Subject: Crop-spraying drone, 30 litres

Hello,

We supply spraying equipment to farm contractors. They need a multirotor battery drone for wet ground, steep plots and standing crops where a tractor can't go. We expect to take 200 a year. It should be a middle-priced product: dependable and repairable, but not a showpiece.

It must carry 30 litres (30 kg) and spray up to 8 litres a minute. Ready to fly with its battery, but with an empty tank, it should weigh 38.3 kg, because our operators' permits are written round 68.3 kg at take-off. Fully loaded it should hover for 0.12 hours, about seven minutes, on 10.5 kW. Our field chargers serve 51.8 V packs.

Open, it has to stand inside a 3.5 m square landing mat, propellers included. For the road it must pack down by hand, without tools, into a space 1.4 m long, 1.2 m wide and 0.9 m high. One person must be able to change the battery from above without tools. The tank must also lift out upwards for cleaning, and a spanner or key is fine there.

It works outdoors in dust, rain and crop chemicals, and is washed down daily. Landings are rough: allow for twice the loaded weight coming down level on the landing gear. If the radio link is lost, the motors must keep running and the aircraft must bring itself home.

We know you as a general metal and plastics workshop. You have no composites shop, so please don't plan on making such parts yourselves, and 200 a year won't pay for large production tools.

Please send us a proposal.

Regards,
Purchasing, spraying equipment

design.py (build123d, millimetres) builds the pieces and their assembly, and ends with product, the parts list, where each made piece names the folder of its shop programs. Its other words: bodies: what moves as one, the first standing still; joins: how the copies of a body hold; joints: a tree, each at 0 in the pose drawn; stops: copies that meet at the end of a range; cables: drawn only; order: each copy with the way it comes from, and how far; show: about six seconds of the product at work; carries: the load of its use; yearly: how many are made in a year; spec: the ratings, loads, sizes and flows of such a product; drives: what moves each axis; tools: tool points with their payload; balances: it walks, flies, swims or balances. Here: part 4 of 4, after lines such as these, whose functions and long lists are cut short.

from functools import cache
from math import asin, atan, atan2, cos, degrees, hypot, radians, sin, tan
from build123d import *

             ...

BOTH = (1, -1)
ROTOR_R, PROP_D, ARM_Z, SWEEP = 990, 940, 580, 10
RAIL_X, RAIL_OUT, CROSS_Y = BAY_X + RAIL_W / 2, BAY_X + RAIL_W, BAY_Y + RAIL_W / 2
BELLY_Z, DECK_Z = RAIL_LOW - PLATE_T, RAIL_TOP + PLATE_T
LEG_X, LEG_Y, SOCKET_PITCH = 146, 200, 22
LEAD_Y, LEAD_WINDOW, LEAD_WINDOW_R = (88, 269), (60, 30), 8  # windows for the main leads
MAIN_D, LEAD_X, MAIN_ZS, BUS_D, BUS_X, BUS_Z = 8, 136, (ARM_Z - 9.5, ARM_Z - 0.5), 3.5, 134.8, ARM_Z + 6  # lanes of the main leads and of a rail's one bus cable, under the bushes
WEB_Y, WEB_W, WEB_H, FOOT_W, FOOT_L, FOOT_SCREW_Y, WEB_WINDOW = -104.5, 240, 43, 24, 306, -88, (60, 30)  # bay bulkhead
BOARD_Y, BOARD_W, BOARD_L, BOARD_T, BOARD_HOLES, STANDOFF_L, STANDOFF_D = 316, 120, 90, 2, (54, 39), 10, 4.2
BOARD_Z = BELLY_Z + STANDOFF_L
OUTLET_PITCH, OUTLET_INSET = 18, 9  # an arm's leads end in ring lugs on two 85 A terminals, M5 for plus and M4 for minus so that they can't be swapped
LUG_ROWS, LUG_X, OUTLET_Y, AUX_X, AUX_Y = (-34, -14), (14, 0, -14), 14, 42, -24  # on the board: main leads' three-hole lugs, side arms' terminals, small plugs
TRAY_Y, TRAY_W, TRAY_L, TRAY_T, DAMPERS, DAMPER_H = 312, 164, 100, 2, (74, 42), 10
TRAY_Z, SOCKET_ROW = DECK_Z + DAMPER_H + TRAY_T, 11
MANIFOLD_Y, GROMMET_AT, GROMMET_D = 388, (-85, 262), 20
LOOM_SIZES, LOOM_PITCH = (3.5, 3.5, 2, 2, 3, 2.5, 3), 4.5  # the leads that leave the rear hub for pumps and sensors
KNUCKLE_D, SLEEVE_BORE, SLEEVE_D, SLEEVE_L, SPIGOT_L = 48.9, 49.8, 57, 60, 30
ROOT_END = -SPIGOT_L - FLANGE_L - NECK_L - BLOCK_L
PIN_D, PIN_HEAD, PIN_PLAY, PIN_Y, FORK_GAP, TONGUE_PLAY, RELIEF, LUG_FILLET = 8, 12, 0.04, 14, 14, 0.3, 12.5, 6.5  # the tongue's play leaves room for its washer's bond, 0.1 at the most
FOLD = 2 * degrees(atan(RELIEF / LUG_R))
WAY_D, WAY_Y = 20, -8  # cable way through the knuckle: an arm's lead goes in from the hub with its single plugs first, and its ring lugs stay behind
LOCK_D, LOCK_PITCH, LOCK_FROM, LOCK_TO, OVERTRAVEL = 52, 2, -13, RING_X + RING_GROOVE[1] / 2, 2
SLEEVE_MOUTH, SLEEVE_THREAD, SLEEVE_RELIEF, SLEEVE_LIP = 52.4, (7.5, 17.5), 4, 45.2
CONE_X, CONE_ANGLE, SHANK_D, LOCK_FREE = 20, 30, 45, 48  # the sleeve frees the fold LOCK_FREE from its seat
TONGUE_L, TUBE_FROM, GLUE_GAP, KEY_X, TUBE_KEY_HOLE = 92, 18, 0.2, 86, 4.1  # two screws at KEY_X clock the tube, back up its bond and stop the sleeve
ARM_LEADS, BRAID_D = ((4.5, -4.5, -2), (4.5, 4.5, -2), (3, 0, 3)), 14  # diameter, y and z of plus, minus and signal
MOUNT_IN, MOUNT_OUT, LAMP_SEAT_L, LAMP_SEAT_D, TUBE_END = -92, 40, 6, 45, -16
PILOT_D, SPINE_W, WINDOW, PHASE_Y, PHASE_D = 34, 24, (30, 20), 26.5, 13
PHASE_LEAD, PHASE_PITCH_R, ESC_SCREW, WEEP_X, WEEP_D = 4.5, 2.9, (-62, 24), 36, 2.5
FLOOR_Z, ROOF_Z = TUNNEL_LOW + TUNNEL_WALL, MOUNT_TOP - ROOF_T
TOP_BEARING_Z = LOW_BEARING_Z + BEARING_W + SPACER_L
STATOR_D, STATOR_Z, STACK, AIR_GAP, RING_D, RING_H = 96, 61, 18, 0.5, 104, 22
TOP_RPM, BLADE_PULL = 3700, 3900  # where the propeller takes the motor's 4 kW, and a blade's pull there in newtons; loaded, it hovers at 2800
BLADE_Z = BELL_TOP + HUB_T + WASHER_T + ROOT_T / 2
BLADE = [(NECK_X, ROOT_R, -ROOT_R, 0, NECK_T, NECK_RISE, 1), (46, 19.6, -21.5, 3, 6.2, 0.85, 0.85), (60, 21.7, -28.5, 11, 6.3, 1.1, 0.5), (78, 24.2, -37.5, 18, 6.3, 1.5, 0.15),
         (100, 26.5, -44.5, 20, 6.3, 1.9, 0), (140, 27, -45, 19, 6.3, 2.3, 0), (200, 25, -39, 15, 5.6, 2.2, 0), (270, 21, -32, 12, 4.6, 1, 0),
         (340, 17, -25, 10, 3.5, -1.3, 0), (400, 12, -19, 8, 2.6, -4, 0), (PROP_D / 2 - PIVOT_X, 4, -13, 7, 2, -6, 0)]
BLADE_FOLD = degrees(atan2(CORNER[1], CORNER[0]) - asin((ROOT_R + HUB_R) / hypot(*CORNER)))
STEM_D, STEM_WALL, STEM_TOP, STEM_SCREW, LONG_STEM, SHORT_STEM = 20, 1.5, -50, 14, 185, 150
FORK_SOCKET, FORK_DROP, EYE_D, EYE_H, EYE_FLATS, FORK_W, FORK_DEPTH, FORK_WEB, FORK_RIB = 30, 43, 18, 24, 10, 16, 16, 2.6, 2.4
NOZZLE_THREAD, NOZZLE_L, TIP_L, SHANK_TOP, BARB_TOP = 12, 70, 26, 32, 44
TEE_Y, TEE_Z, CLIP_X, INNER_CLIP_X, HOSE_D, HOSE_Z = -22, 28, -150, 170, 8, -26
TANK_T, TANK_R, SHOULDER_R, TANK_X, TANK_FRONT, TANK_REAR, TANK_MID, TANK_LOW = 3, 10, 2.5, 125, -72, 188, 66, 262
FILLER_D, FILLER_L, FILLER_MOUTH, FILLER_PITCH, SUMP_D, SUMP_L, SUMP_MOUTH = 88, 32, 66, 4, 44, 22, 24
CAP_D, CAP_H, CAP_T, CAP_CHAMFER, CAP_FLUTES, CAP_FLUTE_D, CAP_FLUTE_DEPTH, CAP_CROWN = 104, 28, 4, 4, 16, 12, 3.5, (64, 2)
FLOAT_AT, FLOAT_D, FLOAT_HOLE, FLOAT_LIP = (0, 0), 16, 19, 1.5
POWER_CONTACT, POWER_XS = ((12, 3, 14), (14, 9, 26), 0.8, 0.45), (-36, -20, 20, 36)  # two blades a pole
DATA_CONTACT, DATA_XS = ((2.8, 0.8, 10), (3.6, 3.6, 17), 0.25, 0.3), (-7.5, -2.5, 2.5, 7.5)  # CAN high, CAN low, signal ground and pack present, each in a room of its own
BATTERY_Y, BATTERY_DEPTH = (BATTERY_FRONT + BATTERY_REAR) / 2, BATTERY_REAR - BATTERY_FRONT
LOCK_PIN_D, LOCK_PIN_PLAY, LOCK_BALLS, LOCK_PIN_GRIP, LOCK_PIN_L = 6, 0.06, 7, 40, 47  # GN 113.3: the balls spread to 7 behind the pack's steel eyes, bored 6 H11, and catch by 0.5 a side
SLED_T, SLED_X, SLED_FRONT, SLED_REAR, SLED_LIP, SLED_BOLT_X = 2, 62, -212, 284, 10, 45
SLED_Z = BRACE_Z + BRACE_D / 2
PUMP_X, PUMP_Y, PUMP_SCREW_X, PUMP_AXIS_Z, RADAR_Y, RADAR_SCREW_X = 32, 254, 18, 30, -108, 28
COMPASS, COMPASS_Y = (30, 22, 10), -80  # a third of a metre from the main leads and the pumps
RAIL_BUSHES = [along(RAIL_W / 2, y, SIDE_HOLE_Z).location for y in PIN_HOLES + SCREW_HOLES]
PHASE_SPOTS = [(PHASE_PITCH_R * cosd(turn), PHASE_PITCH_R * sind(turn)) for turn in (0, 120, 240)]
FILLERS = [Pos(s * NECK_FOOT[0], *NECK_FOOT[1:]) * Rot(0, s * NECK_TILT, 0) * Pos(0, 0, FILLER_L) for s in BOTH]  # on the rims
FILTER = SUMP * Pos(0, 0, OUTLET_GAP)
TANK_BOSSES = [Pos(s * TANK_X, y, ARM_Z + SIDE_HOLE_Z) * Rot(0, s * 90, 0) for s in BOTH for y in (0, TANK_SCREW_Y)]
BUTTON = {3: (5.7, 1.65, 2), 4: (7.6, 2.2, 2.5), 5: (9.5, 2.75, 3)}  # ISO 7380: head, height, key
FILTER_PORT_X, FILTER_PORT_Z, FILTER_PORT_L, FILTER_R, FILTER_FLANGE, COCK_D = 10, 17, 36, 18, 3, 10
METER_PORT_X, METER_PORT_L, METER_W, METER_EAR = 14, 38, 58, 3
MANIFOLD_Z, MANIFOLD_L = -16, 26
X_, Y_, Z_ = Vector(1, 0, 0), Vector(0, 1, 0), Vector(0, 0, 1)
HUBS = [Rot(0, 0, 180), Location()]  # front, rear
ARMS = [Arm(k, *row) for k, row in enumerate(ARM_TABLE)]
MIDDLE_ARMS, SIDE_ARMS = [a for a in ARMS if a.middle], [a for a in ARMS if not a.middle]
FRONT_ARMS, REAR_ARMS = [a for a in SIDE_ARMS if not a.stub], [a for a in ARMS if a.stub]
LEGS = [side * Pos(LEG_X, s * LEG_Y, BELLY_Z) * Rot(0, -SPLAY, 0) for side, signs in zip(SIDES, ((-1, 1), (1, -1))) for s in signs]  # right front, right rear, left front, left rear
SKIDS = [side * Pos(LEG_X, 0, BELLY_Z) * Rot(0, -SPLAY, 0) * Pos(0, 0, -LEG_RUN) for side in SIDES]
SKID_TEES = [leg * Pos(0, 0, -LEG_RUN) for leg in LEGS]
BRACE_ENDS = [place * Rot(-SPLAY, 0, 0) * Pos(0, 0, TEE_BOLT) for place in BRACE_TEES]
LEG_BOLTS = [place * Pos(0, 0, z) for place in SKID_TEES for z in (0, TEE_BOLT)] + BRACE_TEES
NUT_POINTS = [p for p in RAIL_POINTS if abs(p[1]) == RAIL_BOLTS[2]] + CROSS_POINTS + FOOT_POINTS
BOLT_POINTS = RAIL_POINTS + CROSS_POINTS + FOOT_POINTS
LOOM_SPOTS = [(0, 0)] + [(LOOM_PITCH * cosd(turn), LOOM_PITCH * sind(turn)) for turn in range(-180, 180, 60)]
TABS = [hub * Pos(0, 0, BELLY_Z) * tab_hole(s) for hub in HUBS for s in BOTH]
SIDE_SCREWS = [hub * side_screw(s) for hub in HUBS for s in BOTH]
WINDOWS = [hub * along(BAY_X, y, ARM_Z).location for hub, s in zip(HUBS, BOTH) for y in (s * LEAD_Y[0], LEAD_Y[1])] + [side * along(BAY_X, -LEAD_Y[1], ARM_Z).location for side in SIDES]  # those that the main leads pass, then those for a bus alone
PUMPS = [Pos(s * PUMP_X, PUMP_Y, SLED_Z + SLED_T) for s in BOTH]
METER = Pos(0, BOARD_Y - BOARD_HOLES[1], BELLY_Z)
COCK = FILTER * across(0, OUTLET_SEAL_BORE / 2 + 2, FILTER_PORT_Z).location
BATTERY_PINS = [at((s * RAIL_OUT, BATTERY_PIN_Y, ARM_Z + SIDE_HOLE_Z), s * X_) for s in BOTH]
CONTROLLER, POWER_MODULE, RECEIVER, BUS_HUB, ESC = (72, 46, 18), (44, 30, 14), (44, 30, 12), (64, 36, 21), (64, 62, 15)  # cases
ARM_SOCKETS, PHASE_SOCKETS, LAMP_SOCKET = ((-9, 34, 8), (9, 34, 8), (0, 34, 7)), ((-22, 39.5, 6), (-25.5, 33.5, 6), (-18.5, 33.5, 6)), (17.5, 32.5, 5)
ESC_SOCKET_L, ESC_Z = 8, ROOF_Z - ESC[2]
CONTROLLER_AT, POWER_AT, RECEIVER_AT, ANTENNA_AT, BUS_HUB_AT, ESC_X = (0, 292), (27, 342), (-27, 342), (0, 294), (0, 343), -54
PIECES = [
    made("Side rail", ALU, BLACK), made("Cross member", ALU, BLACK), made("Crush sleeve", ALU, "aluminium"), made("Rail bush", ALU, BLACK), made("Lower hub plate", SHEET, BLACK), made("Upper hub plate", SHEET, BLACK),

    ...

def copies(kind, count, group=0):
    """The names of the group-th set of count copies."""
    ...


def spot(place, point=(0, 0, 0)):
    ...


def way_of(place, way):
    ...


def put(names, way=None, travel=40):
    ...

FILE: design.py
def one_by_one(names, ways, travel=40):
    return [put(name, way, travel) for name, way in zip(names, ways)]


def group(name, *steps):
    return {"group": name, "steps": list(steps)}


def own(a, kind, count=None):
    """An arm's copy, or copies, of a piece that all arms have."""
    return f"{kind}-{a.index + 1}" if count is None else copies(kind, count, a.index)


def root_of(a):
    return f"Long arm root-{REAR_ARMS.index(a) + 1}" if a.stub else f"Arm root-{[b for b in ARMS if not b.stub].index(a) + 1}"


def tube_of(a):
    return next(f"{name} arm tube-{arms.index(a) + 1}" for name, arms in (("Middle", MIDDLE_ARMS), ("Front", FRONT_ARMS), ("Rear", REAR_ARMS)) if a in arms)


def hanger_of(a):
    kinds, arms = (("Short stem", "Narrow fork"), MIDDLE_ARMS) if a.middle else (("Long stem", "Wide fork"), SIDE_ARMS)
    return [f"{kind}-{arms.index(a) + 1}" for kind in kinds]


def blades_of(a):
    return copies("Propeller blade CCW" if a.hand > 0 else "Propeller blade CW", 2, a.index // 2)


def stowed(arms):
    """Joint values with the blades of these arms laid back along them."""
    return {name: value for a in arms for name, value in ((f"{a.name} rotor", a.parked), (f"{a.name} blade 1", 90), (f"{a.name} blade 2", -90))}


def unlocked(arms):
    return {f"{a.name} lock.slide": LOCK_FREE for a in arms}


def unscrewed(arms):
    return {f"{a.name} lock.{way}": value for a in arms for way, value in (("turn", 360 * LOCK_TURNS), ("slide", LOCK_PITCH * LOCK_TURNS))}


def folded(arms):
    return {f"{a.name} fold": FOLD for a in arms}


# A sleeve leaves the root's thread after LOCK_TURNS, and then slides on its tongue as far as the tube's screws
LOCK_TURNS, LOCK_TRAVEL = (LOCK_FROM + SPIGOT_L - SLEEVE_THREAD[0]) / LOCK_PITCH, KEY_X - BUTTON[4][0] / 2 - (SLEEVE_L - SPIGOT_L)
bodies, joins, joints, stops, drives = {"frame": ["Side rail-1"]}, [], [], [], []
for a in ARMS:
    arm, sleeve, rotor = f"{a.name} arm", f"{a.name} sleeve", f"{a.name} propeller"
    bodies[arm] = [tube_of(a), *hanger_of(a), *[own(a, kind) for kind in ("Arm tongue", "Friction washer", "Fold shim", "Fold spring", "Shaft cap", "Motor mount", "Speed controller", "Lamp board", "Lens O-ring", "Lamp lens", "Motor base", "Lead grommet", "Motor stator", "Hanger head", "Stem screw", "Hose tee", "Fork bolt", "Fork nut")],
                   *[name for kind, count in (("Tube screw", 2), ("Controller screw", 2), ("Lens screw", 2), ("Nozzle nut", 2), ("Hose clip", 2), ("Clamp screw", 2), ("Pod cap", 2), ("Motor screw, thread lock", 4), ("Bearing outer ring", 2), ("Hanger screw", 2), ("Nozzle body", 2), ("Nozzle tip", 2)) for name in own(a, kind, count)]]
    bodies[sleeve] = [own(a, "Lock sleeve")]
    bodies[rotor] = [*[own(a, kind) for kind in ("Motor bell", "Motor rotor", "Motor shaft", "Bearing spacer", "Shaft washer", "Shaft screw, thread lock", "Propeller hub", "Propeller plate")],
                     *[name for kind, count in (("Bearing inner ring", 2), ("Propeller screw, thread lock", 4), ("Plate screw, thread lock", 2), ("Pivot washer", 2), ("Pivot spring", 2), ("Pivot screw", 2)) for name in own(a, kind, count)]]
    mount = own(a, "Motor mount")
    # The tube is bonded in its tongue, and stator and magnet ring sit in retaining compound; the controller lies on heat paste, and the lamp board on thermal tape
    joins += [[own(a, "Root seal"), f"Hub wall-{a.hub + 1}", "snap"], [f"Hub wall-{a.hub + 1}", root_of(a), "glue"], [tube_of(a), own(a, "Arm tongue"), "glue"], [mount, tube_of(a), "clamp"], *[[clip, tube_of(a), "clamp"] for clip in own(a, "Hose clip", 2)],
              *[[name, mount, "press"] for name in own(a, "Pod cap", 2)], [own(a, "Lamp board"), mount, "glue"], [own(a, "Friction washer"), own(a, "Arm tongue"), "glue"], [own(a, "Shaft cap"), own(a, "Motor base"), "press"],
              [own(a, "Motor stator"), own(a, "Motor base"), "glue"], [own(a, "Lead grommet"), own(a, "Motor base"), "press"], *[[ring, own(a, "Motor base"), "press"] for ring in own(a, "Bearing outer ring", 2)],
              [own(a, "Motor rotor"), own(a, "Motor bell"), "glue"], [own(a, "Motor shaft"), own(a, "Motor bell"), "press"]]
    first = SIDE_ARMS if a.middle else FRONT_ARMS if a.stub else []  # the arms that fold before this one
    joints += [{"name": f"{a.name} fold", "type": "hinge", "on": "frame", "moves": arm, "at": spot(a.knuckle, (0, PIN_Y, 0)), "axis": [0, 0, a.side], "range": [0, FOLD],
                "after": {**stowed(ARMS), **unlocked([a, *first]), **folded(first)}, "holds_by": [own(a, "Fold spring"), own(a, "Fold pin")]},
               {"name": f"{a.name} lock", "type": "turn-slide", "on": arm, "moves": sleeve, "at": spot(a.hinge), "axis": list(a.way), "range": [0, LOCK_TRAVEL],
                "holds_by": [own(a, "Sleeve O-ring"), own(a, "Lock sleeve")]},
               {"name": f"{a.name} rotor", "type": "hinge", "on": arm, "moves": rotor, "at": spot(a.pod, (0, 0, TOP_BEARING_Z)), "axis": [0, 0, 1]}]
    stops += [{"joint": f"{a.name} fold", "at": end, "between": [own(a, "Arm tongue"), root_of(a)]} for end in (0, FOLD)]
    stops += [{"joint": f"{a.name} lock.slide", "at": end, "between": [own(a, "Lock sleeve"), stop]} for end, stop in ((0, own(a, "Arm tongue")), (LOCK_TRAVEL, own(a, "Tube screw", 2)[0]))]
    drives += [{"joint": f"{a.name} rotor", "by": [own(a, "Motor stator"), own(a, "Motor rotor")], "rated": 5.5, "peak": 9, "speed": TOP_RPM * 6}]
    for k, (name, bush, pivot, washer) in enumerate(zip(blades_of(a), own(a, "Blade bush", 2), a.pivots, own(a, "Pivot spring", 2))):
        joint = f"{a.name} blade {k + 1}"
        bodies[joint] = [name, bush]
        joins += [[name, bush, "overmould"]]
        joints += [{"name": joint, "type": "hinge", "on": rotor, "moves": joint, "at": spot(pivot, (0, 0, BLADE_Z)), "axis": [0, 0, 1], "range": [-BLADE_FOLD, BLADE_FOLD], "holds_by": [washer, bush]}]
        stops += [{"joint": joint, "at": s * BLADE_FOLD, "between": [name, own(a, "Propeller hub")]} for s in BOTH]
for k, side in enumerate(("right", "left")):
    n = k + 1
    bodies |= {f"{side} pump": [f"Pump rotor-{n}"], f"{side} cap": [f"Filler cap-{n}", f"Cap seal-{n}", f"Vent valve-{n}"], f"{side} battery pin": [f"Battery pin-{n}"]}
    joints += [{"name": f"{side} pump", "type": "hinge", "on": "frame", "moves": f"{side} pump", "at": spot(PUMPS[k], (0, 45, PUMP_AXIS_Z)), "axis": [0, 1, 0]},
               {"name": f"{side} cap", "type": "screw", "on": "frame", "moves": f"{side} cap", "at": spot(FILLERS[k]), "axis": way_of(FILLERS[k], Z_), "pitch": FILLER_PITCH, "range": [0, 360 * CAP_H / FILLER_PITCH], "comes_out": True},
               {"name": f"{side} battery pin", "type": "slide", "on": "frame", "moves": f"{side} battery pin", "at": spot(BATTERY_PINS[k]), "axis": way_of(BATTERY_PINS[k], Z_), "range": [0, LOCK_PIN_L], "comes_out": True}]
    drives += [{"joint": f"{side} pump", "by": [f"Pump-{n}", f"Pump rotor-{n}"], "rated": 0.15, "peak": 0.3, "speed": 3000 * 6}]
    joins += [[f"Filler neck-{n}", "Tank-1", "weld"], [f"Cap seal-{n}", f"Filler cap-{n}", "press"], [f"Vent valve-{n}", f"Filler cap-{n}", "snap"], [f"Rail pad-{n}", f"Side rail-{n}", "glue"], [f"Canopy gasket-{n}", f"Upper hub plate-{n}", "glue"],
              *[[name, f"Lower hub plate-{n}", "press"] for name in copies("Board standoff", 4, k) + copies("Canopy nut", 2, k)], *[[foot, f"Skid-{n}", "press"] for foot in copies("Skid foot", 2, k)],
              *[[name, f"Upper hub plate-{n}", "press"] for name in copies("Damper nut", 4, k)], *[[name, f"Side rail-{2 - k}", "snap"] for name in copies("Window grommet", 2, k)],
              *[[name, f"Side rail-{n}", "glue"] for name in copies("Rail bush", len(RAIL_BUSHES), k)],
              [f"Rail seal-{n}", f"Side rail-{2 - k}", "press"], [f"Bus seal-{n}", f"Side rail-{n}", "press"], [f"Window grommet-{4 + n}", f"Side rail-{n}", "snap"], *[[f"Hub wall-{n}", rail, "glue"] for rail in copies("Side rail", 2)], *[[name, f"Battery guide-{n}", "press"] for name in copies("Guide insert", 2, k)]]
# A hub's wall, the ends of its cross member and its plates are bedded in sealant
bodies["outlet cock"] = ["Filter cock-1"]
joints += [{"name": "outlet cock", "type": "hinge", "on": "frame", "moves": "outlet cock", "at": spot(COCK), "axis": way_of(COCK, Z_)}]
PACK, SOCKETS = ["Battery-1", "Battery handle-1", *copies("Battery button", 2)], copies("Socket contact", len(POWER_XS)) + copies("Data contact", len(DATA_XS))  # the sockets' roots come potted in the pack
bodies["battery"] = PACK + SOCKETS
joins += [[name, "Battery-1", "glue"] for name in SOCKETS] + [[name, "Bay bulkhead-1", "snap"] for name in copies("Connector grommet", 4)]
joints += [{"name": "battery", "type": "slide", "on": "frame", "moves": "battery", "at": [0, BATTERY_Y, ARM_Z], "axis": [0, 0, 1], "range": [0, 250], "comes_out": True, "holds_by": "hand",
            "after": {f"{side} battery pin": LOCK_PIN_L for side in ("right", "left")}}]
FRONT_UNITS, REAR_UNITS = ["Flight controller-1", "Power module-1", "Radio receiver-1"], ["Satellite antenna-1", "Bus hub-1"]
joins += [[unit, f"Avionics tray-{n}", "glue"] for n, units in ((1, FRONT_UNITS), (2, REAR_UNITS)) for unit in units] + [["Compass-1", "Pump tray-1", "glue"]]  # on foam tape
stops += [{"joint": "battery", "at": 0, "between": ["Battery-1", "Rail pad-1"]}]
joins += [["Grommet-1", "Lower hub plate-2", "snap"], ["Bay vent-1", "Lower hub plate-1", "snap"], ["Strainer-1", "Filler neck-1", "rests"], ["Outlet seal-1", "Filter nut-1", "press"],
          *[[name, "Tank-1", "weld"] for name in ("Outlet neck-1", *copies("Tank boss", 4))],
          ["Sensor grommet-1", "Tank-1", "snap"], ["Level sensor-1", "Sensor grommet-1", "press"]]
# A well nut is pushed into its hole, and its screw swells it behind the wall
joins += [[name, f"Side rail-{1 if place.position.X > 0 else 2}", "press"] for name, place in zip(copies("Rail well nut", 4), SIDE_SCREWS)]


# ---- Order of assembly
def knuckle(a):
    """Built on the bench, springs up: they lie below the tongue's face until the pin loads them."""
    out, left, up = a.way, Z_.cross(a.way), a.side * Z_
    return [group(f"{a.name} tongue", put(own(a, "Arm tongue")), put(own(a, "Friction washer"), -up), put(own(a, "Fold shim"), up), put(own(a, "Fold spring"), up)),
            group(f"{a.name} knuckle", put(root_of(a)), put(own(a, "Sleeve O-ring"), out, 50), put(f"@{a.name} tongue", out), put(own(a, "Fold pin"), up, 50), put(own(a, "Lock sleeve"), out, 130),
                  put(tube_of(a), out, 90), *one_by_one(own(a, "Tube screw", 2), (left, -left)))]


def arm_steps(a):
    """The phase plugs drop through the mount one after the other. The controller is plugged up outside the pod, and slides in on its spare lead."""
    out, left = a.way, Z_.cross(a.way)
    outer, inner = own(a, "Bearing outer ring", 2), own(a, "Bearing inner ring", 2)
    return [
        put(own(a, "Hose clip", 2), out, 460),
        group(f"{a.name} bell", put(own(a, "Motor bell")), put(own(a, "Motor shaft"), Z_, 60), put(own(a, "Motor rotor"), -Z_)),
        group(f"{a.name} motor", put(own(a, "Motor base")), put(own(a, "Lead grommet"), Z_), put([outer[0], inner[0]], -Z_), put(own(a, "Bearing spacer"), Z_), put([outer[1], inner[1]], Z_), put(own(a, "Motor stator"), Z_),
              put(f"@{a.name} bell", Z_, 60), put(own(a, "Shaft washer"), -Z_), put(own(a, "Shaft screw, thread lock"), -Z_), put(own(a, "Shaft cap"), -Z_)),
        group(f"{a.name} pod", put(own(a, "Motor mount")), put(f"@{a.name} motor", Z_), put(own(a, "Motor screw, thread lock", 4), -Z_),
              put(own(a, "Lens O-ring"), out), put(own(a, "Lamp board"), out), put(own(a, "Lamp lens"), out), put(own(a, "Lens screw", 2), out)),
        put(f"@{a.name} pod", out, 90), put(own(a, "Clamp screw", 2), -left), put(own(a, "Speed controller"), -out, 80), put(own(a, "Controller screw", 2), Z_), *one_by_one(own(a, "Pod cap", 2), (out, -out))]


def hanger_steps(a):
    left, (stem, fork), side = Z_.cross(a.way), hanger_of(a), Vector(way_of(a.fork, Y_))
    return [group(f"{a.name} hanger", put(fork), *[put(pair, -Z_, 50) for pair in zip(own(a, "Nozzle body", 2), own(a, "Nozzle tip", 2))], put(own(a, "Nozzle nut", 2), Z_), put(stem, Z_), put(own(a, "Hose tee"), -side),
                  put(own(a, "Fork bolt"), -side, 50), put(own(a, "Fork nut"), side)),
            put(own(a, "Hanger head"), -Z_), put(own(a, "Hanger screw", 2), -Z_), put(f"@{a.name} hanger", -Z_), put(own(a, "Stem screw"), -left)]


def propeller_steps(a):
    return [*[group(name, put(bush), put(name, Z_)) for name, bush in zip(blades_of(a), own(a, "Blade bush", 2))],
            group(f"{a.name} blades", put(own(a, "Propeller hub")), put(own(a, "Pivot washer", 2), Z_), *[put(f"@{name}", Z_) for name in blades_of(a)], put(own(a, "Pivot spring", 2), Z_), put(own(a, "Propeller plate"), Z_), put(own(a, "Pivot screw", 2), Z_),
                  put(own(a, "Plate screw, thread lock", 2), Z_)),
            put(f"@{a.name} blades", Z_), put(own(a, "Propeller screw, thread lock", 4), Z_)]


def bolted(bolts, nuts, places):
    return [step for bolt, nut, place in zip(bolts, nuts, places) for step in (put(bolt, way_of(place, X_)), put(nut, way_of(place, -X_)))]


DOWN_LEG = [way_of(place, -Z_) for place in LEGS]
order = [
    *[group(f"{name} plate", put(f"Lower hub plate-{k + 1}"), put(copies("Board standoff", 4, k), -Z_), *one_by_one(copies("Canopy nut", 2, k), [way_of(tab, -Z_) for tab in TABS[2 * k:]], 12),
            put(f"Hose manifold-{k + 1}", -Z_), put(f"Manifold screw-{k + 1}", Z_), put(f"Distribution board-{k + 1}", Z_), put(copies("Board screw", 4, k), Z_), put("Grommet-1" if k else "Bay vent-1", -Z_)) for k, name in enumerate(("front", "rear"))],
    *[group(f"{name} deck", put(f"Upper hub plate-{k + 1}"), put(copies("Damper nut", 4, k), -Z_)) for k, name in enumerate(("front", "rear"))],
    put("Side rail-1"), put(copies("Cross member", 2), Z_, 60), put("Side rail-2", -X_), *[put(copies("Rail bush", len(RAIL_BUSHES), k), s * X_) for k, s in enumerate(BOTH)],
    *one_by_one(copies("Window grommet", 6), [way_of(place, -Z_) for place in WINDOWS], 15),
    *one_by_one(copies("Rail seal", 2), (-Y_, Y_), 130), *one_by_one(copies("Bus seal", 2), (-Y_, Y_), 130), *[group(f"guide {k + 1}", put(f"Battery guide-{k + 1}"), put(copies("Guide insert", 2, k), s * X_)) for k, s in enumerate(BOTH)],
    *[step for k, s in enumerate(BOTH) for step in (put(f"@guide {k + 1}", -s * X_), put(copies("Guide screw", 2, k), s * X_, 50))],
    *one_by_one(copies("Rail well nut", 4), [way_of(place, Z_) for place in SIDE_SCREWS]), put(copies("Crush sleeve", len(BOLT_POINTS)), -Z_, 60), put("@front plate", -Z_, 60), put("@rear plate", -Z_, 60),
    *[step for a in ARMS for step in (*knuckle(a), put(f"@{a.name} knuckle", Z_, 70))], put(copies("Root screw, thread lock", 24, 1), -Z_),
    put(copies("Hub wall", 2), Z_, 60), *[put(own(a, "Root seal"), -a.way, 12) for a in ARMS], put("@front deck", Z_), put("@rear deck", Z_), put(copies("Root screw, thread lock", 24), Z_),
    group("bulkhead", put("Bay bulkhead-1"), put(copies("Connector grommet", 4), Y_, 15), put(copies("Grommet sleeve", 4), Y_), put("Battery connector-1", -Y_), put(copies("Connector screw", 4), Y_)), put("@bulkhead", -Z_, 80),
    put(copies("Leg socket", 4), -Z_), put(copies("Frame bolt", len(BOLT_POINTS)), Z_, 80), put(copies("Frame nut", len(NUT_POINTS)), -Z_), put(copies("Rail pad", 2), Z_),
    *one_by_one(copies("Leg", 4), DOWN_LEG, 50),
    *one_by_one(["Socket screw-1", "Right fold clip-1", "Clip screw-1", "Socket screw-2", "Left fold clip-1", "Clip screw-2"], [way_of(LEGS[k], X_) for k in (0, 1, 1, 2, 3, 3)]),
    put(copies("Left brace tee half", 2) + copies("Right brace tee half", 2, 1), Y_), put(copies("Brace", 2), -Y_), put(copies("Right brace tee half", 2) + copies("Left brace tee half", 2, 1), -Y_),
    *one_by_one(copies("Skid", 2), [way_of(place, -Z_) for place in SKIDS]), *one_by_one(copies("Skid tee half", 4, 1), [way_of(place, -X_) for place in SKID_TEES]),
    *one_by_one(copies("Skid tee half", 4), [way_of(place, X_) for place in SKID_TEES]), *one_by_one(copies("Skid foot", 4), (Y_, -Y_, -Y_, Y_)),
    *bolted(copies("Tee bolt", 12) + copies("Brace bolt", 4), copies("Tee nut", 16), LEG_BOLTS + BRACE_ENDS),
    group("pumps", put("Pump tray-1"), *[put([f"Pump-{n}", f"Pump rotor-{n}"], Z_) for n in (1, 2)], put(copies("Pump screw", 4), -Z_), put("Terrain radar-1", -Z_), put(copies("Radar screw", 2), Z_), put("Compass-1", Z_)),
    {"put": ["@pumps"], "path": [[0, 0, 30], [0, 560, 0]]}, put(copies("Pump tray bolt", 4), Z_), put(copies("Pump tray nut", 4), -Z_), put("Flow meter-1", -Z_), put(copies("Meter screw", 2), -Z_),
    *[step for a in ARMS for step in arm_steps(a) + hanger_steps(a)],
    put(copies("Damper", 8), Z_), put(copies("Avionics tray", 2), Z_), put(copies("Tray screw", 8), Z_), put(FRONT_UNITS + REAR_UNITS, Z_),
    put(copies("Canopy gasket", 2), Z_), put(copies("Canopy", 2), Z_, 100), *one_by_one(copies("Canopy washer", 4) + copies("Canopy screw", 4), [way_of(tab, Z_) for tab in TABS * 2]),
    *one_by_one(copies("Canopy side screw", 4), [way_of(place, Z_) for place in SIDE_SCREWS]),
    group("filter", put(["Outlet filter-1", "Filter nut-1", "Filter cock-1"]), put("Outlet seal-1", Z_)),
    group("tank", put("Tank-1"), *one_by_one(copies("Filler neck", 2), [way_of(rim, Z_) for rim in FILLERS]), put("Outlet neck-1", -Z_),
          *one_by_one(copies("Tank boss", 4), [way_of(boss, Z_) for boss in TANK_BOSSES]), put("Sensor grommet-1", -Z_), put("Level sensor-1", -Z_, 60), put("@filter", -Z_)),
    put("@tank", Z_, 480), *one_by_one(copies("Tank screw", 4), [way_of(boss, Z_) for boss in TANK_BOSSES], 50), put("Strainer-1", way_of(FILLERS[0], Z_), 120),
    *[step for k, rim in enumerate(FILLERS) for step in (
        group(f"cap {k + 1}", put(f"Filler cap-{k + 1}"), put(f"Cap seal-{k + 1}", way_of(rim, -Z_)), put(f"Vent valve-{k + 1}", way_of(rim, Z_))), put(f"@cap {k + 1}", way_of(rim, Z_)))],
    *[step for a in ARMS for step in propeller_steps(a)],
    group("battery", put(PACK), put(SOCKETS, -Z_, 40)), put("@battery", Z_, 320), *one_by_one(copies("Battery pin", 2), (X_, -X_), 50)]


# 51.8 V, 200 A in loaded hover, 280 A at the motors' rating, 480 A for seconds: battery > 400 A blade connector > a pair of 16 mm2 leads in each side rail > two distribution boards, 255 A each.
# 51.8 V, 34 A in loaded hover, 46 A at the rating, 80 A for seconds: two 85 A terminals of a board > ring lugs > a pair of 12 AWG leads in the arm > 5.5 mm bullet plugs, 120 A > speed controller > 4 mm bullet plugs, 90 A > three 12 AWG phase leads > motor.
# 51.8 V, 5 A fused: the rear board's small plugs > the pumps' own drivers; the front board's > power module.
# 5 V, 5 A: power module > flight controller > receiver, and by both bus cables > bus hub > satellite receiver, flow meter, level sensor, radar > compass.
# 5 V, 0.2 A: each speed controller > its lamp board.
# Signals: flight controller > the front speed controllers; bus hub > the rear ones and both pumps. The rotors have no encoder or brake.
# Either CAN bus alone keeps the rear rotors going. The second passes the connector, whose four data contacts (CAN high, CAN low, signal ground, pack present) bring the battery's current, charge, cell voltages and temperature.
# Fail-safe: the loss of the radio link never stops the motors. The flight controller shuts the pumps, hovers for 3 s, then climbs, flies home and lands; without a satellite fix it lands where it is, on barometer and radar.
# A low battery or an empty tank sends it home likewise, and a critical battery lands it.
# If a rotor is lost, the flight controller stops the opposite one, shuts the pumps, lets the heading go and lands at once.
# Stop: the motors stop on landing, or on the pilot's guarded two-switch radio command; lifting the battery out isolates the aircraft.
# Liquid: outlet cock and filter > two pumps > flow meter > front and rear manifold > a hose under each arm > tee > two nozzles.
RED, DARK, GREY, HOSE = "red rubber", "black rubber", "grey plastic", "#161616 plastic"
HERE, DROP_X, LOOM_Z, PLUG_Z = Location(), TRAY_W / 2 + 12, 596, BOARD_Z + BOARD_T + 4
FEED_Z, FEED_X, HANG_Z = 497, -135, BELLY_Z + MANIFOLD_Z
WAVES, WAVE_L, WAVE_H = 6, 46, 14
PHASE_LOOPS = ((31.5, 34), (31.5, 29.5), (27, 29.5))  # how far out and how low each phase lead loops in the tunnel
LAMP_LANE = (8.5, FLOOR_Z + 2)  # y and z of the lamp's lead on the tunnel's floor
ESC_FACE = ESC_X + ESC[0] / 2 - ESC_SOCKET_L


def on(body, place, *points):
    return [(body, (place * Pos(*point)).position) for point in points]


def cable(d, finish, *stretches, bend=4):
    """Straight runs from corner to corner, joined by bends whose radius is so many diameters."""
    marks = [mark for stretch in stretches for mark in stretch]
    ways = [(b[1] - a[1]).normalized() for a, b in zip(marks, marks[1:])]
    through = [(*marks[0], ways[0])]
    for (body, corner), before, after in zip(marks[1:], ways, ways[1:]):
        reach = max(bend * d * tand(before.get_angle(after) / 2), 1)
        through += [(body, corner - before * reach, before), (body, corner + after * reach, after)]
    through += [(*marks[-1], ways[-1])]
    through = [mark for mark, last in zip(through, [None] + through) if not last or (mark[1] - last[1]).dot(mark[2]) > 0.5]
    return {"d": d, "finish": finish, "through": [[body, [round(v, 2) for v in point], [round(v, 4) for v in way]] for body, point, way in through]}


def plug_at(unit, place, side, row, tier=0.5):
    """A socket in one end of a unit on an avionics tray."""
    return place[0] + side * (unit[0] / 2 - 2), place[1] + row * SOCKET_ROW, TRAY_Z + unit[2] * tier


def down_hatch(start, y, x=DROP_X, z=LOOM_Z):
    """From a socket past the tray's edge and down through the upper plate."""
    side = 1 if start[0] > 0 else -1
    return [start, (side * x, y, start[2]), (side * x, y, z)]


def through_arm(a, y, z, socket):
    """From the root's mouth through the knuckle and the tube, and up through the window to the speed controller. Waves in the tube give the slack for the fold and for drawing the controller out."""
    waves = [(TONGUE_L + WAVE_L * k, y, WAVE_H * (-1) ** k) for k in range(WAVES)]
    arm, mouth, way = f"{a.name} arm", ROOT_END - a.stub, WAY_Y * a.side + 0.6 * y
    return (on("frame", a.hinge, (mouth - 22, y, z), (mouth + 20, y, z), (-TUBE_FROM - 16, way, z)) + on(arm, a.hinge, (TUBE_FROM + 16, way, z), *waves)
            + on(arm, a.pod, (ESC_X, y, -3), (10, y, -3), (10, y, socket[1]), (ESC_FACE, *socket[:2])))


cables = []
for hub, s in zip(HUBS, BOTH):
    for finish, z, row in zip((RED, DARK), MAIN_ZS, LUG_ROWS):
        cables += [cable(MAIN_D, finish, on("frame", hub, (WEB_WINDOW[0] / 2 - 1, s * LEAD_Y[0], z), (LEAD_X, s * LEAD_Y[0], z), (LEAD_X, LEAD_Y[1], z),
                                       (BOARD_W / 2 + 10, BOARD_Y + row, z), (LUG_X[0], BOARD_Y + row, PLUG_Z + 4)))]

for a in ARMS:
    arm, hub = f"{a.name} arm", HUBS[a.hub]
    side = 0 if a.middle else 1 if way_of(hub, a.way)[0] > 0 else -1
    for finish, s, (size, y, z), socket in zip((RED, DARK), BOTH, ARM_LEADS, ARM_SOCKETS):
        lug = [(side * (BOARD_W / 2 + out), BOARD_Y + OUTLET_Y - side * s * OUTLET_PITCH / 2, PLUG_Z + 4) if side else (s * OUTLET_PITCH / 2, BOARD_Y + BOARD_L / 2 + out, PLUG_Z + 4) for out in (-OUTLET_INSET, 20)]
        cables += [cable(size, finish, on("frame", hub, *lug), through_arm(a, y, z, socket))]
    source = plug_at(BUS_HUB, BUS_HUB_AT, side or 1, 0, 1 / 3 if side else 2 / 3) if a.hub else plug_at(CONTROLLER, CONTROLLER_AT, side or 1, 1.5 if side else 0.5, 2 / 3)
    way_down = down_hatch(source, 334 if a.hub else 310) if side else [*down_hatch(source, 326 if a.hub else 298, DROP_X - 5, LOOM_Z + 2), (40, 374, LOOM_Z + 2)]
    size, y, z = ARM_LEADS[2]
    cables += [cable(size, GREY, on("frame", hub, *way_down), through_arm(a, y, z, ARM_SOCKETS[2]))]
    # A braided sleeve keeps the leads off the knuckle's edges and out of its butting faces
    cables += [cable(BRAID_D, DARK, on("frame", a.hinge, (-TUBE_FROM - 12, WAY_Y * a.side, 0)), on(arm, a.hinge, (TUBE_FROM + 12, WAY_Y * a.side, 0)))]
    for (x, y), (loop, z), (*socket, _) in zip(PHASE_SPOTS, PHASE_LOOPS, PHASE_SOCKETS):
        cables += [cable(PHASE_LEAD, DARK, on(arm, a.pod, (ESC_FACE, *socket), (loop, *socket), (loop, PHASE_Y + y, z), (x, PHASE_Y + y, z), (x, PHASE_Y + y, STATOR_Z - 1)), bend=3.05)]
    cables += [cable(2.5, GREY, on(arm, a.pod, *[(ESC_FACE + out, *LAMP_SOCKET[:2]) for out in (0, ESC_SOCKET_L + 2)], (-11, *LAMP_LANE), (0, *LAMP_LANE), (0, LAMP_LANE[0], 0), (28, 0, 0), (MOUNT_OUT + LAMP_SEAT_L, 0, 0)), bend=3.05)]
    port = [(side * out, MANIFOLD_Y + (0 if side else out), HANG_Z) for out in (MANIFOLD_L, MANIFOLD_L + 30)]
    cables += [cable(HOSE_D, HOSE, on("frame", hub, *port), on("frame", a.hinge, (-50, a.side * PIN_Y, HOSE_Z - 10)), on(arm, a.hinge, (SLEEVE_L, a.side * PIN_Y, HOSE_Z - 8), (INNER_CLIP_X - 20, 0, HOSE_Z)),
                     on(arm, a.pod, (CLIP_X + 24, 0, HOSE_Z), (MOUNT_IN, 0, STEM_TOP - 12)), on(arm, a.fork, (0, TEE_Y, (SHORT_STEM if a.middle else LONG_STEM) - 50), (0, TEE_Y, TEE_Z + 22)))]
    cables += [cable(HOSE_D, HOSE, on(arm, a.fork, (s * 20, TEE_Y, TEE_Z), (s * 32, TEE_Y, TEE_Z), (s * span, 0, TEE_Z + 8), (s * span, 0, BARB_TOP - FORK_DROP)), bend=3.5) for s, span in zip(BOTH, a.spans)]

POWER_OUT, RADIO_OUT = plug_at(POWER_MODULE, POWER_AT, 1, -0.5), plug_at(RECEIVER, RECEIVER_AT, -1, -0.5)
POWER_IN, RADIO_IN, ANTENNA_IN = *[plug_at(CONTROLLER, CONTROLLER_AT, s, -0.5, 2 / 3) for s in BOTH], plug_at(BUS_HUB, BUS_HUB_AT, 1, 1, 2 / 3)
ANTENNA_OUT = (27, ANTENNA_AT[1], TRAY_Z + 5)
AUX = [[(s * AUX_X, BOARD_Y + AUX_Y, z) for z in (PLUG_Z + 4, LOOM_Z + 2)] for s in BOTH]
cables += [cable(3, GREY, on("frame", hub, start, (x, *start[1:]), (x, *end[1:]), end)) for hub, start, end, x in ((HUBS[0], POWER_OUT, POWER_IN, 64), (HUBS[0], RADIO_OUT, RADIO_IN, -64), (HUBS[1], ANTENNA_OUT, ANTENNA_IN, 52))]
cables += [cable(3, RED, on("frame", HUBS[0], *AUX[0], *down_hatch(plug_at(POWER_MODULE, POWER_AT, 1, 0.5), 332, z=LOOM_Z + 2)[::-1]))]


def bus_run(hub, socket):
    """From a socket down the hatch and into the rail on its side, above any main leads."""
    s, drop, turn = 1 if socket[0] > 0 else -1, DROP_X + 3, LEAD_Y[1] - 7
    return on("frame", hub, *down_hatch(socket, turn + 30 + 22 * (hub is HUBS[1]), drop, BUS_Z), (s * drop, turn, BUS_Z), (s * BUS_X, turn, BUS_Z))


# One bus runs through the right rail. The other keeps to the left one, by way of the connector, and crosses the rear hub between its cross member and its board
BUS_FRONT = [plug_at(CONTROLLER, CONTROLLER_AT, s, -1.5, 1 / 3) for s in BOTH]
BUS_REAR = [plug_at(BUS_HUB, BUS_HUB_AT, 1, -1, tier) for tier in (1 / 3, 2 / 3)]
BUS_DROP_X, BUS_CROSS_Y, BUS_BACK_Y, BUS_PLUG_X = DROP_X - 4, 248, 5 - LEAD_Y[0], WEB_WINDOW[0] / 2 - 1
cables += [cable(BUS_D, GREY, bus_run(HUBS[0], BUS_FRONT[1]), bus_run(HUBS[1], BUS_REAR[0])[::-1])]
cables += [cable(BUS_D, GREY, bus_run(HUBS[0], BUS_FRONT[0]), on("frame", HUBS[0], (BUS_X, LEAD_Y[0], BUS_Z), (BUS_PLUG_X, LEAD_Y[0], BUS_Z)))]
cables += [cable(BUS_D, GREY, on("frame", HUBS[1], *down_hatch(BUS_REAR[1], 304, BUS_DROP_X, BUS_Z), (BUS_DROP_X, BUS_CROSS_Y, BUS_Z), (-70, BUS_CROSS_Y, BUS_Z),
                                 (-BUS_X, LEAD_Y[1] - 7, BUS_Z), (-BUS_X, BUS_BACK_Y, BUS_Z), (-BUS_PLUG_X, BUS_BACK_Y, BUS_Z)))]

PUMP_TOP, RISER_Y = SLED_Z + SLED_T + 2 * PUMP_AXIS_Z - 2, TANK_REAR + 17
HUB_DROPS = [down_hatch(plug_at(BUS_HUB, BUS_HUB_AT, -1, row, tier), y) for row, tier, y in ((-1, 1 / 3, 306), (-1, 2 / 3, 311), (0, 2 / 3, 316), (1, 1 / 3, 322), (1, 2 / 3, 328))]
# colour, its way to the grommet, the height at which it leaves the loom, its way on
LOOM = [*[(RED, aux, 400, [(s * PUMP_X - 14, PUMP_Y + 14, PUMP_TOP + z) for z in (36, 0)]) for s, aux in zip(BOTH, AUX)],
        *[(GREY, drop, 400, [(s * PUMP_X - 9, PUMP_Y + 14, PUMP_TOP + z) for z in (36, 0)]) for s, drop in zip(BOTH, HUB_DROPS)],
        (GREY, HUB_DROPS[2], HANG_Z - 2, [(-METER_W / 2, GROMMET_AT[1], HANG_Z - 2)]),
        (GREY, HUB_DROPS[3], 400, [(-50, LEG_Y + 10, SLED_Z + 14), (-50, FLOAT_AT[1] + 30, SLED_Z + 14), (*FLOAT_AT, SLED_Z + 14), (*FLOAT_AT, TANK_LOW - 11)]),
        (GREY, HUB_DROPS[4], 400, [(-55, LEG_Y + 10, SLED_Z + 8), (-55, 20, SLED_Z + 8), (-20, RADAR_Y + 63, SLED_Z - 4), (-20, RADAR_Y + 31, SLED_Z - 4)])]
cables += [cable(d, finish, on("frame", HERE, *start), on("frame", Pos(GROMMET_AT), (x, y, start[-1][2]), (x, y, leaves)), on("frame", HERE, *end))
           for d, (finish, start, leaves, end), (x, y) in zip(LOOM_SIZES, LOOM, LOOM_SPOTS)]

cables += [cable(2.5, GREY, on("frame", HERE, (-5, COMPASS_Y + COMPASS[1] / 2, SLED_Z + 7), (-5, RADAR_Y + 63, SLED_Z + 7), (20, RADAR_Y + 63, SLED_Z - 4), (20, RADAR_Y + 31, SLED_Z - 4)))]

for s, pump in zip(BOTH, PUMPS):
    cables += [cable(12, HOSE, on("frame", FILTER, *[(s * FILTER_PORT_X, -FILTER_PORT_L - out, FILTER_PORT_Z) for out in (0, 20)]), on("frame", pump, (0, -56, 16), (0, -36, 16))),
               cable(HOSE_D, HOSE, on("frame", pump, (0, -8, 70), (0, -8, 85)), on("frame", HERE, *[(s * METER_PORT_X, RISER_Y, z) for z in (FEED_Z - 30, HANG_Z)]), on("frame", METER, (s * METER_PORT_X, -METER_PORT_L, MANIFOLD_Z)))]
    onward = [(0, MANIFOLD_Y - MANIFOLD_L - 8, HANG_Z)] if s > 0 else [(FEED_X + 25, METER.position.Y + METER_PORT_L + 34, HANG_Z - 16), (FEED_X, CROSS_Y + 26, FEED_Z), (FEED_X, -CROSS_Y - 12, FEED_Z), (0, MANIFOLD_L + 45 - MANIFOLD_Y, HANG_Z)]
    cables += [cable(HOSE_D, HOSE, on("frame", METER, *[(s * METER_PORT_X, METER_PORT_L + out, MANIFOLD_Z) for out in (0, 8 if s > 0 else 34)]), on("frame", HERE, *onward, (0, s * (MANIFOLD_Y - MANIFOLD_L), HANG_Z)))]

ROTORS_RUN = {f"{a.name} rotor": a.parked + a.hand * 1440 for a in ARMS}
product = {
    "name": "Spraying hexacopter drone, 30 L",
    "yearly": 200,
    "pieces": {name: words for piece in PIECES for name, words in piece.items()},
    "bodies": bodies, "joins": joins, "joints": joints, "stops": stops, "drives": drives, "cables": cables, "order": order,
    "balances": True,
    "tools": [{"on": "Tank-1", "at": [0, TANK_MID, 500], "payload_kg": 30}],
    "carries": [{"on": ["Tank-1"], "newtons": 300}],
    "show": [{"move": {**ROTORS_RUN, "right pump": 1440, "left pump": 1440}, "light": True, "seconds": 4, "steady": True},
             {"move": {**{name: value for name, value in stowed(ARMS).items() if "blade" in name}, **unscrewed(ARMS)}, "seconds": 1}, {"move": unlocked(ARMS), "seconds": 0.4},
             {"move": folded(FRONT_ARMS), "seconds": 0.8}, {"move": folded(REAR_ARMS), "seconds": 0.8}, {"move": folded(MIDDLE_ARMS), "seconds": 0.8}],
    "spec": {"grams": 38300, "size": [None, None, 780], "volts": 51.8, "watts": 10500, "run_hours": 0.12, "use": "outdoor", "rpm": TOP_RPM,
             "loads": [{"on": own(ARMS[1], "Motor mount"), "newtons": 152, "way": [0, 0, 1]},
                       {"on": blades_of(ARMS[1])[0], "newtons": BLADE_PULL, "way": way_of(ARMS[1].pivots[0], X_), "at": spot(ARMS[1].pivots[0], (BLADE[5][0], 0, BLADE_Z))}],
             "flows": [{"of": "water", "bar": 3, "in": spot(ARMS[0].nozzles[0], (0, 0, BARB_TOP - 2)), "out": spot(ARMS[0].nozzles[0], (0, 0, 3 - NOZZLE_L - TIP_L)), "bore": 1.2}]},
}
